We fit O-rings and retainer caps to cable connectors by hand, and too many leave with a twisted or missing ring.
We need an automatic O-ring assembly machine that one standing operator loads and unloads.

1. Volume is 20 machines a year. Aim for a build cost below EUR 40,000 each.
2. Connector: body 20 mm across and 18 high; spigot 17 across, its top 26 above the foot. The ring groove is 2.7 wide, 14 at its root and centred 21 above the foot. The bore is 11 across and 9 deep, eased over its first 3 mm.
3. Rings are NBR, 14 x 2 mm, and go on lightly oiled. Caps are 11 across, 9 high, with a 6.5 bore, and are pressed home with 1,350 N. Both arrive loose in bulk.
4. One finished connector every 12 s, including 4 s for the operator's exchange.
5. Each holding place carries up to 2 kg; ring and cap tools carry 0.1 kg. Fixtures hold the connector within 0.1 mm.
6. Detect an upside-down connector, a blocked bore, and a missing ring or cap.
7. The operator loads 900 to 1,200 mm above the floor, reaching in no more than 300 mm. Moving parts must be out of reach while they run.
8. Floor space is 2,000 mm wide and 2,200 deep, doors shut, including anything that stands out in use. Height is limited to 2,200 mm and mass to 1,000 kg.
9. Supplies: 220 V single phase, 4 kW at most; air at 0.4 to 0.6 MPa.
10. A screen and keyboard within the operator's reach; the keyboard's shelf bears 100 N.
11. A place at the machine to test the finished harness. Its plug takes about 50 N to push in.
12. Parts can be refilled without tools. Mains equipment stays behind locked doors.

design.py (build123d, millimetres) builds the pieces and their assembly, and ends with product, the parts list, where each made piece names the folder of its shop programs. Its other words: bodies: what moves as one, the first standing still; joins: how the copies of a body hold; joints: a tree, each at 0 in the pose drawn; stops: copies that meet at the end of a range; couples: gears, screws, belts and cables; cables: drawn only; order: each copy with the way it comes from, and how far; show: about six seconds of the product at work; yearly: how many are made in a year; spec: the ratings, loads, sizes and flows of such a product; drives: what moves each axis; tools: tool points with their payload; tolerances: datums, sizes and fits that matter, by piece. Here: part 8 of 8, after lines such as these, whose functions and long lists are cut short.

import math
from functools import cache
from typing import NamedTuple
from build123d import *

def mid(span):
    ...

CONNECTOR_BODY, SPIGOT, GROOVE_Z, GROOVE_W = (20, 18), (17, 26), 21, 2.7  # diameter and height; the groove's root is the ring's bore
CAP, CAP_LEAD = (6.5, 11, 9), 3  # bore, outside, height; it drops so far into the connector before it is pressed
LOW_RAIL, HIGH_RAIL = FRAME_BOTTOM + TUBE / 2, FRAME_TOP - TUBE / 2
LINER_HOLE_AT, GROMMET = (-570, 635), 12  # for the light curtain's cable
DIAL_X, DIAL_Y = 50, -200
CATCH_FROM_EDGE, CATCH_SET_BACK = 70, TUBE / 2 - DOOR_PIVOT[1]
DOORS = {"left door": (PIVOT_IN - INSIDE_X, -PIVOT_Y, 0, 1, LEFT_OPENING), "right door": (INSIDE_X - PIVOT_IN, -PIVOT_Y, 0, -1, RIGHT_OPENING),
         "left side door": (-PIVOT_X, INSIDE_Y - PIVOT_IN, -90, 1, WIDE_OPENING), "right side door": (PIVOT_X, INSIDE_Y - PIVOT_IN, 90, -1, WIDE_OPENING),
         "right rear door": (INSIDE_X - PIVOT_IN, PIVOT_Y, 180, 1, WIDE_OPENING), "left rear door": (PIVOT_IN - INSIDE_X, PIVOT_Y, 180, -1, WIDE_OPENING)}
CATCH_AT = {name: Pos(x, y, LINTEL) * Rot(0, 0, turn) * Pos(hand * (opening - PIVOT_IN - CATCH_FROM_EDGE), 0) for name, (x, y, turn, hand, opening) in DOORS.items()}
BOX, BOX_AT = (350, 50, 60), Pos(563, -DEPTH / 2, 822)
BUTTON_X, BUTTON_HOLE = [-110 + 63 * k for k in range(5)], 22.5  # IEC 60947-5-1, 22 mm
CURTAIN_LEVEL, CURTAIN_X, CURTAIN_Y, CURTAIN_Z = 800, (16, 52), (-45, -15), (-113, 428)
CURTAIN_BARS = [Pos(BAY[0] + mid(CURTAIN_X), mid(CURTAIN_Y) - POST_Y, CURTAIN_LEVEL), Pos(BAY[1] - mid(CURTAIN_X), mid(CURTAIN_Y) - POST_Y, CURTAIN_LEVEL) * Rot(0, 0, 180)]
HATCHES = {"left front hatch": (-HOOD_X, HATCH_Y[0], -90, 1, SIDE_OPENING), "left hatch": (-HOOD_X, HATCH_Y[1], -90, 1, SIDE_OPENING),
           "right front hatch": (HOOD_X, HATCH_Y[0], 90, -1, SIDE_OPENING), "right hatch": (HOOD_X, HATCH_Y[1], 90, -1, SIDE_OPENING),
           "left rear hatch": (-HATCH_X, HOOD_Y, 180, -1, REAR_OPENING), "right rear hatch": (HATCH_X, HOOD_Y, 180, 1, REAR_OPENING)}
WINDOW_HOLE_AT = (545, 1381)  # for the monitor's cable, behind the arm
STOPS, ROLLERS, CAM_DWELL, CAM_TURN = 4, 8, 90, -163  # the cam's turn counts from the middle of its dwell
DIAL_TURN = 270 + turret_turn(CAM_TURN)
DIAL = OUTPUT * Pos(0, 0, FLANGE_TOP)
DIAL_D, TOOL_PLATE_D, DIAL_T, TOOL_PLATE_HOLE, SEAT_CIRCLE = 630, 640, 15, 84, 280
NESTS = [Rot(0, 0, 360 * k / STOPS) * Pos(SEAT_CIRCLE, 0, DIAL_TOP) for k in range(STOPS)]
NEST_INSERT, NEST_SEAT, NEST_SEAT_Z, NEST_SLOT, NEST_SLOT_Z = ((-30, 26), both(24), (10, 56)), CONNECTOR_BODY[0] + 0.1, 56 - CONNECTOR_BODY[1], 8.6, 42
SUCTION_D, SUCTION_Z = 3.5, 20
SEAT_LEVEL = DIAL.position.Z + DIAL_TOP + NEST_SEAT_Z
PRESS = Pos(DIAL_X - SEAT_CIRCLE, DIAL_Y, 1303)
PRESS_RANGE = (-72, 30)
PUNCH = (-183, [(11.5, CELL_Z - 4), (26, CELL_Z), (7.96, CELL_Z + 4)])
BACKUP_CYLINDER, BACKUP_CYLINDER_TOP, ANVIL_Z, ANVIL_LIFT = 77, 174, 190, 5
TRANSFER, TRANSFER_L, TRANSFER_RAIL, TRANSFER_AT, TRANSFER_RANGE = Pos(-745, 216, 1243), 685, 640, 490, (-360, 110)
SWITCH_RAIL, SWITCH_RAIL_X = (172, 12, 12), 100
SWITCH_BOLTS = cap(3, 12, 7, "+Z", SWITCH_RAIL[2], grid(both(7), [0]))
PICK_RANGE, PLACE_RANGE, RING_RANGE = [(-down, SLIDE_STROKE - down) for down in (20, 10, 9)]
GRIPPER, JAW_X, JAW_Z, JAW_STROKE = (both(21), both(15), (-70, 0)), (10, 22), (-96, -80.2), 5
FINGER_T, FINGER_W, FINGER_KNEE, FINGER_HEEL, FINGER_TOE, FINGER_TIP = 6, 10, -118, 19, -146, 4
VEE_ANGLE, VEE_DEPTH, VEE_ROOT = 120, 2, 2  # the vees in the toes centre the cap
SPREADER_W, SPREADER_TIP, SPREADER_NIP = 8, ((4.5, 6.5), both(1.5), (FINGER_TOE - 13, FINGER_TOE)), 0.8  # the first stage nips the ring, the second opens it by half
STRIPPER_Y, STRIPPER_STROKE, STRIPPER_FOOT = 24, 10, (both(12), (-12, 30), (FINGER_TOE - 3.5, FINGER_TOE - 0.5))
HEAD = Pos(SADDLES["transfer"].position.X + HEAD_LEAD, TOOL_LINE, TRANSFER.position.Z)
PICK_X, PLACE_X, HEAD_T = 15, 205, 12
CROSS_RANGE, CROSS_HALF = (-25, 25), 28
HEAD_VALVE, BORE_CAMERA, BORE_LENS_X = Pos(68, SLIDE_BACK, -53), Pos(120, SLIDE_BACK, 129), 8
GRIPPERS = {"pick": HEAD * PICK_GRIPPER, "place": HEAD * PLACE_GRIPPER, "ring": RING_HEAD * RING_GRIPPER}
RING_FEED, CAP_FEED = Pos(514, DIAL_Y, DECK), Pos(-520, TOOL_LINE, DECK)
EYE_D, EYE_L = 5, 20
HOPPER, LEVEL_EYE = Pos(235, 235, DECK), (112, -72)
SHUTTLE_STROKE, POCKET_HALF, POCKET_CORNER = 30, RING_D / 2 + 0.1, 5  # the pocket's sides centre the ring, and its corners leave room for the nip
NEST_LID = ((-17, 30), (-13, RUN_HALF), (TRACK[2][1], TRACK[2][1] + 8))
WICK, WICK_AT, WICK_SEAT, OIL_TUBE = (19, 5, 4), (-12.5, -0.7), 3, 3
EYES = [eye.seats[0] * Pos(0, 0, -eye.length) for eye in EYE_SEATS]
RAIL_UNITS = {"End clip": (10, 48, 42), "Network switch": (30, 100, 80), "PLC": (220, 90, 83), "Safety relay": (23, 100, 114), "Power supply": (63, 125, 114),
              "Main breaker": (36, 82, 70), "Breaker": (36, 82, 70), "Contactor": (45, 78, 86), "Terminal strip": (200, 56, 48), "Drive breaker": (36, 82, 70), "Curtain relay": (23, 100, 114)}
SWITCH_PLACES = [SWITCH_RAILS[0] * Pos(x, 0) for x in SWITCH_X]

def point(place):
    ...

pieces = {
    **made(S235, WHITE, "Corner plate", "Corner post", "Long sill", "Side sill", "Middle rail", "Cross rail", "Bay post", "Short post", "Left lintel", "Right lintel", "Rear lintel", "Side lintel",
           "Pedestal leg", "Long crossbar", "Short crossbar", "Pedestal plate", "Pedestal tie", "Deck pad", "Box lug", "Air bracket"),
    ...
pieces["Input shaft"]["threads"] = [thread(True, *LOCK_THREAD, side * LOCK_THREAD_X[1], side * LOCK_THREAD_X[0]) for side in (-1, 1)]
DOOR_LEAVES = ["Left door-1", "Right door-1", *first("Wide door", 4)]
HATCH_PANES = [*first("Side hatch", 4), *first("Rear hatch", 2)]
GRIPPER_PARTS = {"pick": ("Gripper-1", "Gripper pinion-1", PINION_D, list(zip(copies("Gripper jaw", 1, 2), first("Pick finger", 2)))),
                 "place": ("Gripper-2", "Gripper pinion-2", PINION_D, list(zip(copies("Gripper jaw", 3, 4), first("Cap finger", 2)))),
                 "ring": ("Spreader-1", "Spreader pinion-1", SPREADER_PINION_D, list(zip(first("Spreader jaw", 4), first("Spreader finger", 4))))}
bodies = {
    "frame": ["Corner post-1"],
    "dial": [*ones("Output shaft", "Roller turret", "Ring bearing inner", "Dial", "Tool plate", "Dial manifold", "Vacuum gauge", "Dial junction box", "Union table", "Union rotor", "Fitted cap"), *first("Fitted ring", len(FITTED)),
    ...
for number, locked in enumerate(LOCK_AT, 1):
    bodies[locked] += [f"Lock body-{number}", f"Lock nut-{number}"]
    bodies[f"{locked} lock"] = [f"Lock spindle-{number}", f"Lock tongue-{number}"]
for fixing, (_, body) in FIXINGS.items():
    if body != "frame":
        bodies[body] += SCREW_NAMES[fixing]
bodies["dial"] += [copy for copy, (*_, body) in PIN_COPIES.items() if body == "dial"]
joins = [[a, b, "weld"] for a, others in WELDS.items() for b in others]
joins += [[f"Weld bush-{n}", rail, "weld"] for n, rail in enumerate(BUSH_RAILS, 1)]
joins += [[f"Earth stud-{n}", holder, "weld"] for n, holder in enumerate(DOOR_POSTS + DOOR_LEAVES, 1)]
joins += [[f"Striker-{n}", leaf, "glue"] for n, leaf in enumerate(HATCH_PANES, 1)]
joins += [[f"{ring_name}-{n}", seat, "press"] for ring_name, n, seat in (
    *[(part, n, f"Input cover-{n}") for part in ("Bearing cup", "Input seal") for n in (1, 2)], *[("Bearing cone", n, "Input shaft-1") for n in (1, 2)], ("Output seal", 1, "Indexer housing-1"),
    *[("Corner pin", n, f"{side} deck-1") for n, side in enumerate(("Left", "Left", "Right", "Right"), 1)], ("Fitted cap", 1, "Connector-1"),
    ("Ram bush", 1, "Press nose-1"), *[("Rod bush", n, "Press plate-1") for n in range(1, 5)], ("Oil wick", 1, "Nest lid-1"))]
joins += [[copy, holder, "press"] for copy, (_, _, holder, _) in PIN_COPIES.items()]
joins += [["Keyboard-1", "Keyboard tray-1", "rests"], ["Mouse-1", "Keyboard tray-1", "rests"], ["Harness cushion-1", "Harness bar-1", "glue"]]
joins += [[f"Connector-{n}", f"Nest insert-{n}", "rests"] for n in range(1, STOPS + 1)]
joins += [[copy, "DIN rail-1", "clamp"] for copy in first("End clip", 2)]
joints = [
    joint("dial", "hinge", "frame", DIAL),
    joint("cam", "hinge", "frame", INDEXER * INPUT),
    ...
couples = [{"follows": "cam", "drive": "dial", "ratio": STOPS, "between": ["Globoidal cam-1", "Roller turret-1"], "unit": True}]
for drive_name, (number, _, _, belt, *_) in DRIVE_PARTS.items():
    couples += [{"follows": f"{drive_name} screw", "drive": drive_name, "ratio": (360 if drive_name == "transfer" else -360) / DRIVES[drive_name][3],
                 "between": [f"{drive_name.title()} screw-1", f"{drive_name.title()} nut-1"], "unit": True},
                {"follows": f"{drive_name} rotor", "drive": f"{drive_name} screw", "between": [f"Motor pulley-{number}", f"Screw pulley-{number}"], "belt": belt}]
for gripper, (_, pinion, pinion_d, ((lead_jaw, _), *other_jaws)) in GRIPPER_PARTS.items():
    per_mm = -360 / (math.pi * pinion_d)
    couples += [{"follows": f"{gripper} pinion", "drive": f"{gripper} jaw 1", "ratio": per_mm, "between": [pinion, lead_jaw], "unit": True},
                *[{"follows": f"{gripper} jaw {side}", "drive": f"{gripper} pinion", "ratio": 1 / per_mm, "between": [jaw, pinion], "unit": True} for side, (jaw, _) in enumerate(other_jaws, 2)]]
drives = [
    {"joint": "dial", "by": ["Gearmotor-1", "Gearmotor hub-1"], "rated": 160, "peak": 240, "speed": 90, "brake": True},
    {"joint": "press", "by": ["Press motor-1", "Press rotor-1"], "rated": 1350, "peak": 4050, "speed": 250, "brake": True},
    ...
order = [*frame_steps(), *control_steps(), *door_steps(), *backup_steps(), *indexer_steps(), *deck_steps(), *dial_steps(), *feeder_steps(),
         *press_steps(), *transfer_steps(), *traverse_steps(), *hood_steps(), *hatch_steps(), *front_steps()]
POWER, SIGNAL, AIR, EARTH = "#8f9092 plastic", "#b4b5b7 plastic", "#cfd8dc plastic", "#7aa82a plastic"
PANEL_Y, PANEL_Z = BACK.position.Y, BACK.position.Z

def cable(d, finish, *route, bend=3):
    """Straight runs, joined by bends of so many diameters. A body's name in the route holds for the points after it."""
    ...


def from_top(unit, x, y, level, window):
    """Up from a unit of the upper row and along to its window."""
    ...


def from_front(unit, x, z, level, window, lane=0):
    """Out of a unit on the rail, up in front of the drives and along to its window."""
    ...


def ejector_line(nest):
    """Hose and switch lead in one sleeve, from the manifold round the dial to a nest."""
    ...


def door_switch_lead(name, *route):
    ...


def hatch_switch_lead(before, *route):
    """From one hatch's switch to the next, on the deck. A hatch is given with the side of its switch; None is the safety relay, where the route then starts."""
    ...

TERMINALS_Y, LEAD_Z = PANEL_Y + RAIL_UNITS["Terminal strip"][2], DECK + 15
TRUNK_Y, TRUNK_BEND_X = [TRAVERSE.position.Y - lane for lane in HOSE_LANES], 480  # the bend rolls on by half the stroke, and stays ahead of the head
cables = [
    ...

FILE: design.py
    # The ring head and the dial
    cable(8, AIR, *from_top("Valve island", -560, 390, 722, -560)[:2], (-560, 545, 722), (545, 545, 746), (545, -332, 746), (545, -332, 1200), (545, TRUNK_Y[0], 1270), (545, TRUNK_Y[0], 1322),
          (253, TRUNK_Y[0], 1322), (253, TRUNK_Y[0], 1374), (335, TRUNK_Y[0], 1374), (420, TRUNK_Y[1], 1361), (TRUNK_BEND_X, TRUNK_Y[1], 1361), (TRUNK_BEND_X, TRUNK_Y[2], 1361),
          "traverse", (227, TRUNK_Y[2], 1361), (227, -222, 1371), (227, -222, 1338)),
    cable(4, AIR, "traverse", (219, -201, 1314), (219, -162, 1314), (165, -162, 1330), (165, -178, 1330)),
    cable(4, AIR, "traverse", (227, -201, 1314), (227, -150, 1314), (165, -150, 1330), "ring lift", (158, -150, 1228), (158, -185, 1228)),
    cable(4, AIR, "traverse", (235, -201, 1314), (235, -138, 1314), (160, -138, 1345), "ring lift", (144, -138, 1190), (144, -167, 1190)),
    cable(6, AIR, *from_top("Valve island", -575, 380, 712, -575)[:2], (-575, 535, 712), (536, 535, 756), (536, -338, 756), (536, -338, 1233), (536, -300, 1233), (230, -300, 1233),
          (95, -262, 1240), (95, -204, 1240), (61.5, -204, 1240)),
    cable(4, SIGNAL, *from_front("PLC", 320, 360, 756, 554), (554, -338, 756), (554, -338, 1226), (554, -292, 1226), (230, -292, 1226), (88, -256, 1246), (88, -196, 1246), (61.5, -196, 1246)),
    cable(4, AIR, "dial", (47, -203, 1068), (47, -203, 1030), (70, -240, 1030), (58, -255, 1030), (58, -270, 1030)),
    cable(4, SIGNAL, "dial", (47, -196, 1068), (47, -196, 1040), (5, -232, 1040), (-28, -232, 1040), (-28, -208, 1040)),
    cable(4, SIGNAL, "dial", (-42, -208, 1030), (-42, -288, 1030), (12, -288, 1030)),
    *[ejector_line(nest) for nest in range(STOPS)],

    # Round the pedestal
    cable(6, AIR, *from_top("Valve island", -590, 370, 702, -590)[:2], (-590, 525, 702), (150, 525, 757), (150, 60, 757), (-230, -100, 780), (-230, -100, 870), (-230, -161.5, 870)),
    cable(4, SIGNAL, *from_front("PLC", 160, 360, 757, 160, 1), (160, 50, 757), (-130, -60, 790), (-130, -246, 790), (-160, -246, 820), (-140, -246, 863), (-112, -246, 863)),
    cable(4, SIGNAL, *from_front("PLC", 170, 360, 757, 170, 2), (170, 40, 757), (-160, -50, 800), (-176, -300, 800), (-176, -300, 930)),
    cable(4, SIGNAL, *from_front("PLC", 140, 360, 765, 140, 3), (140, 80, 765), (-273, -20, 796), (-273, -351, 796), (-224, -351, 796), (-224, -351, 825)),
    cable(3, SIGNAL, "ram", (-240, -187.5, 1185), (-240, -160, 1185), (-275, -130, 1140), "frame", (-320, -90, 1200), (-320, -49, 1200), (-320, -49, 960), (-402, -49, 940), (-402, -20, 925), (-402, -20, 780),
          (-277, -20, 784), (-277, -90, 802), (-277, -351, 802), (-236, -351, 802), (-236, -351, 825)),

    # Switches, cameras, tester and feeders
    *[cable(3, SIGNAL, *from_front("PLC", 126 + step, 340, 765 + step / 2, -420, 4), (-420, 215, 765 + step / 2), (-690, 191 + step, 765 + step / 2), (-690, 191 + step, 940), (-690, 290 + step, 990),
            (-690, 290 + step, 1372), (x, 290 + step, 1372), (x, y, 1372), (x, y, z + SWITCH_RAIL[2] + SWITCH_BOLTS.grip))
      for step, (x, y, z) in zip((6, 0), [(TRANSFER * place).position for place in SWITCH_PLACES])],
    cable(5, SIGNAL, *from_top("Vision computer", 300, 400, 730, 300)[:2], (-456, 400, 730), (-456, 400, 1043), (-400, 330, 1043), (-400, 253, 1043)),
    cable(5, SIGNAL, *from_top("Vision computer", 400, 400, 735, 400)[:2], (590, 400, 735), (590, 400, 905), (535, 260, 905), (525, 110, 895), (445, 95, 895), (450, -20, 895), (450, -20, 1043), (419.5, -20, 1043)),
    cable(5, SIGNAL, *from_front("PLC", 120, 360, 748, -410, 5), (-410, 150, 748), (-555, -380, 748), (-555, -380, 930), (-555, -412, 930)),
    cable(4, SIGNAL, (-545, -440, 1005), (-545, -440, 1046), (-530, -561, 1046), (-512, -561, 1037), (-491.5, -561, 1037)),
    cable(4, SIGNAL, (-530, -440, 1005), (-530, -440, 1046), (-408, -470, 1046), (-408, -561, 1046), (-426, -561, 1037), (-442.5, -561, 1037)),
    # The feeders' leads rise from the top of their controller, straight through the deck
    cable(5, POWER, (607, 374, 630), (607, 374, 925), (540, 240, 910), (505, 218, 910)),
    cable(5, POWER, (607, 381, 630), (607, 381, 945), (560, 170, 920), (535, 100, 920), (535, 60, 920)),
    cable(5, POWER, (607, 388, 630), (607, 388, 930), (500, 345, 895), (235, 345, 895), (235, 345, 1100), (235, 265, 1100)),
    cable(5, POWER, (607, 396, 630), (607, 396, 920), (560, 440, 895), (-460, 440, 895), (-490, 465, 910), (-527.5, 465, 910)),
    cable(5, POWER, (614, 398, 630), (614, 398, 935), (560, 452, 895), (-420, 452, 895), (-460, 300, 920), (-492, 300, 920)),
    cable(4, AIR, *from_top("Valve island", -610, 360, 692, -610)[:2], (-610, 515, 692), (600, 515, 692), (600, 378, 730), (600, 378, 960), (690, 260, 960), (690, 90, 960), (690, 90, 1300), (552, 106, 1300),
          (552, 106, 1412)),
    cable(4, AIR, (522, 106, 1412), (522, 106, 1300), (522, 90, 1260), (522, 90, 1227)),
    cable(OIL_TUBE, AIR, (514, 90, 1091), (514, 90, 1081), (514, -192, 1093), (501.5, -200.7, 1093), (RING_FEED * Pos(*WICK_AT, NEST_LID[2][1])).position),  # it passes outside the spreader's fingers
    cable(3, SIGNAL, (EYES[0] * Pos(0, 0, EYE_L)).position, (514, 80, 1036), (545, 80, 1036), (545, 160, 1036), (614, 378, 930), (614, 378, 630)),
    cable(3, SIGNAL, (EYES[1] * Pos(0, 0, EYE_L)).position, (-520, 360, 1030), (-400, 464, 895), (560, 464, 895), (613, 405, 925), (613, 405, 630)),
    cable(3, SIGNAL, (HOPPER * Pos(*LEVEL_EYE, 300)).position, (HOPPER * Pos(*LEVEL_EYE, 315)).position, (347, 330, 1202), (347, 330, 1060), (575, 330, 1060), (614, 386, 1060), (614, 386, 630)),
    cable(3, SIGNAL, *from_front("PLC", 260, 360, 738, 578, 1), (578, -250, 738), (692, -266, 738), (692, -266, 930), (600, -200, 1000), (600, -200, 1105), (522, -200, 1105), (EYES[2] * Pos(0, 0, EYE_L)).position),
    cable(6, AIR, *from_top("Valve island", -625, 372, 684, -625)[:2], (-625, 508, 684), (528, 508, 684), (528, 450, 748), (528, -270, 748), (690, -277, 748), (690, -277, 930), (590, -212, 985), (590, -206, 1044),
          (552, -206, 1044)),  # the shuttle's hoses and switch leads

    # The operator's side and the guards
    cable(7, SIGNAL, *from_top("Vision computer", 440, 390, 746, 600), (600, -400, 746), (470, -560, 746), (470, -560, 940), (408, -590, 990), (408, -590, 1381), (WINDOW_HOLE_AT[0], -590, 1381),
          (WINDOW_HOLE_AT[0], -660, 1381), "console", (730, -680, 1381), (790, -680, 1381), (790, -700, 1540), (840, -700, 1540), (840, -760, 1540)),
    cable(8, SIGNAL, *from_front("Safety relay", 105, 360, 755, 585, 7), (585, -480, 755), (547.5, -540, 755), (547.5, -540, HIGH_RAIL), (547.5, -675, HIGH_RAIL), (571.5, -675, HIGH_RAIL)),
    *[cable(3, SIGNAL, (a + 7.5 + BOX_AT.position.X, y, 827), (b - 7.5 + BOX_AT.position.X, y, 827)) for a, b in zip(BUTTON_X, BUTTON_X[1:]) for y in (-668, -660)],
    *[cable(5, SIGNAL, *from_front("Curtain relay", x, 340, 744, window, 8), (window, LINER_HOLE_AT[0], 744), (window, LINER_HOLE_AT[0], LINER_HOLE_AT[1]), (bar.position.X, *LINER_HOLE_AT),
            (bar.position.X, bar.position.Y, LINER_HOLE_AT[1]), (bar * Pos(0, 0, CURTAIN_Z[0] - 32)).position) for bar, x, window in zip(CURTAIN_BARS, (-528, -518), (-430, 620))],
    door_switch_lead("right rear door", (105, PANEL_Y + RAIL_UNITS["Safety relay"][2], 368), (105, 545, 368), (105, 545, 775)),
    door_switch_lead("left rear door", (CATCH_AT["right rear door"] * Pos(10, CATCH_SET_BACK, -17)).position, (CATCH_AT["right rear door"] * Pos(40, CATCH_SET_BACK, -17)).position, (100, 550, 775)),
    door_switch_lead("left side door", (CATCH_AT["left rear door"] * Pos(10, CATCH_SET_BACK, -17)).position, (-490, 620, 773), (-490, 200, 770), (-600, 5, 775)),
    door_switch_lead("left door", (CATCH_AT["left side door"] * Pos(10, CATCH_SET_BACK, -17)).position, (-795, -35, 773), (-700, -35, 773), (-410, -480, 775)),
    door_switch_lead("right door", (CATCH_AT["left door"] * Pos(-10, CATCH_SET_BACK, -17)).position, (-460, -620, 773), (-460, 250, 738), (610, 250, 738), (515, -480, 775)),
    door_switch_lead("right side door", (CATCH_AT["right door"] * Pos(10, CATCH_SET_BACK, -17)).position, (680, -620, 773), (680, 5, 775)),
    cable(3, SIGNAL, *from_front("Safety relay", 100, 352, 768, 640, 9), (640, 100, 768), (700, -35, 773), (795, -35, 773), (CATCH_AT["right side door"] * Pos(-10, CATCH_SET_BACK, -17)).position),
    hatch_switch_lead(None, *from_front("Safety relay", 112, 345, 750, 570, 8), (570, -262, 750), (708, -272, 750), (708, -272, LEAD_Z), (766, -285, LEAD_Z), (766, -445, LEAD_Z), (735, -490, LEAD_Z),
                      ("right front hatch", 1)),
    hatch_switch_lead(("right front hatch", -1), (742, -490, LEAD_Z), (770, -445, LEAD_Z), (770, -280, LEAD_Z), (728, -200, LEAD_Z), (728, -10, LEAD_Z), (728, 15, 915), (728, 60, 915), ("right hatch", 1)),
    hatch_switch_lead(("right hatch", -1), (735, 170, LEAD_Z), (735, 470, LEAD_Z), (660, 555, LEAD_Z), (160, 555, LEAD_Z), ("right rear hatch", 1)),
    hatch_switch_lead(("right rear hatch", -1), (30, 545, LEAD_Z), (-60, 545, LEAD_Z), ("left rear hatch", 1)),
    hatch_switch_lead(("left rear hatch", -1), (-400, 560, LEAD_Z), (-444, 406, LEAD_Z), (-444, 406, 856), (-708, 198, 856), (-708, 198, LEAD_Z), ("left hatch", -1)),
    hatch_switch_lead(("left hatch", 1), (-725, 60, LEAD_Z), (-725, -470, LEAD_Z), ("left front hatch", -1)),
    hatch_switch_lead(None, *from_front("Safety relay", 97, 345, 740, -500, 8), (-500, 150, 740), (-562, -368, 740), (-562, -368, LEAD_Z), (-700, -450, LEAD_Z), ("left front hatch", 1)),
]

# One cycle: index, fetch a ring and a cap, press, fit the ring, look into the bore, set the cap, and index on.
DWELL = 270 - DIAL_TURN
TO_RING, TO_SEAT = RING_FEED.position.X - SHUTTLE_STROKE - GRIPPERS["ring"].position.X, DIAL_X + SEAT_CIRCLE - GRIPPERS["ring"].position.X
TO_CAP, TO_NEST = CAP_FEED.position.X - GRIPPERS["pick"].position.X, DIAL_X - GRIPPERS["place"].position.X
TO_MIDWAY, TO_CAP_TOP = TO_CAP + PLACE_X - PICK_X, SEAT_LEVEL + SPIGOT[1] - PRESS.position.Z - PUNCH[0]
LOWERED, RAISED = [{"pick lift": PICK_RANGE[end], "place lift": PLACE_RANGE[end], "ring lift": RING_RANGE[end]} for end in (0, 1)]
CAP_GRIP = {"pick jaw 1": 0.55, "place jaw 1": CAP[1] / 2 / math.sin(math.radians(VEE_ANGLE / 2)) - FINGER_TIP - VEE_DEPTH}
TO_BORE = DIAL_X - (HEAD * BORE_CAMERA).position.X - BORE_LENS_X
show = [
    {"move": {**RAISED, "press": PRESS_RANGE[1]}, "seconds": 0.3},
    {"move": {"dial": DWELL, "shuttle": -SHUTTLE_STROKE, "traverse": TO_RING, "transfer": TO_CAP, "place jaw 1": JAW_STROKE}, "seconds": 1.0},
    {"move": {**LOWERED, "anvil": ANVIL_LIFT, "press": TO_CAP_TOP + CAP[2]}, "seconds": 0.4},
    {"move": {**CAP_GRIP, "ring jaw 1": SPREADER_NIP, "press": TO_CAP_TOP}, "seconds": 0.3},
    {"move": {**RAISED, "press": PRESS_RANGE[1], "anvil": 0}, "seconds": 0.4},
    {"move": {"traverse": TO_SEAT, "ring jaw 1": JAW_STROKE, "shuttle": 0, "transfer": TO_MIDWAY}, "seconds": 0.7},
    {"move": {"ring lift": RING_RANGE[0], "pick lift": PICK_RANGE[0]}, "seconds": 0.3},
    {"move": {"stripper": -STRIPPER_STROKE, "pick jaw 1": 0}, "seconds": 0.2},
    {"move": {**RAISED, "stripper": 0}, "seconds": 0.3},
    {"move": {"transfer": mid((TO_MIDWAY, TO_NEST)), "cross": CROSS_RANGE[1], "ring jaw 1": 0}, "seconds": 0.3},
    {"move": {"transfer": TO_BORE, "cross": 0}, "seconds": 0.4},
    {"move": {"transfer": TO_NEST}, "seconds": 0.3},
    {"move": {"place lift": PLACE_RANGE[0]}, "seconds": 0.3},
    {"move": {"place jaw 1": JAW_STROKE}, "seconds": 0.2},
    {"move": RAISED, "seconds": 0.3},
    {"move": {"dial": DWELL + 360 / STOPS}, "seconds": 1.0},
]

product = {
    "name": "O-ring assembly machine with rotary table",
    "yearly": 20,
    "pieces": pieces,
    "bodies": bodies,
    "joins": joins,
    "joints": joints,
    "couples": couples,
    "drives": drives,
    "tools": [{"on": GRIPPER_PARTS[name][3][0][1], "at": point(place * Pos(0, 0, FINGER_TOE)), "payload_kg": 0.1} for name, place in GRIPPERS.items()]
             + [{"on": "Nest insert-1", "at": point(DIAL * NESTS[0] * Pos(0, 0, NEST_SEAT_Z)), "payload_kg": 2}],
    "stops": [{"joint": name, "at": 0, "between": [DOOR_LEAVES[k], f"Door catch-{k + 1}"]} for k, name in enumerate(DOORS)]
             + [{"joint": name, "at": 0, "between": [HATCH_PANES[k], f"Hatch stop-{k + 1}"]} for k, name in enumerate(HATCHES)],
    "cables": cables,
    "order": order,
    "show": show,
    "tolerances": {"together": [["Dial", "Tool plate"]]},
    "spec": {"grams": 860000, "size": [None, None, 2000], "volts": 220, "watts": 4000,
             "loads": [{"on": "Punch-1", "newtons": 1350, "way": [0, 0, 1]}, {"on": "Keyboard tray-1", "newtons": 100, "way": [0, 0, -1]}],
             # The nests' suction ways are the only air passages in made pieces; all other air runs in hoses and bought units.
             "flows": [{"of": "air", "bar": 0.6, "bore": 3, "in": point(DIAL * NESTS[0] * Pos(0, 0, NEST_SEAT_Z - 2)), "out": point(DIAL * NESTS[0] * Pos(NEST_INSERT[0][0] + 6, 0, SUCTION_Z))}]},
}
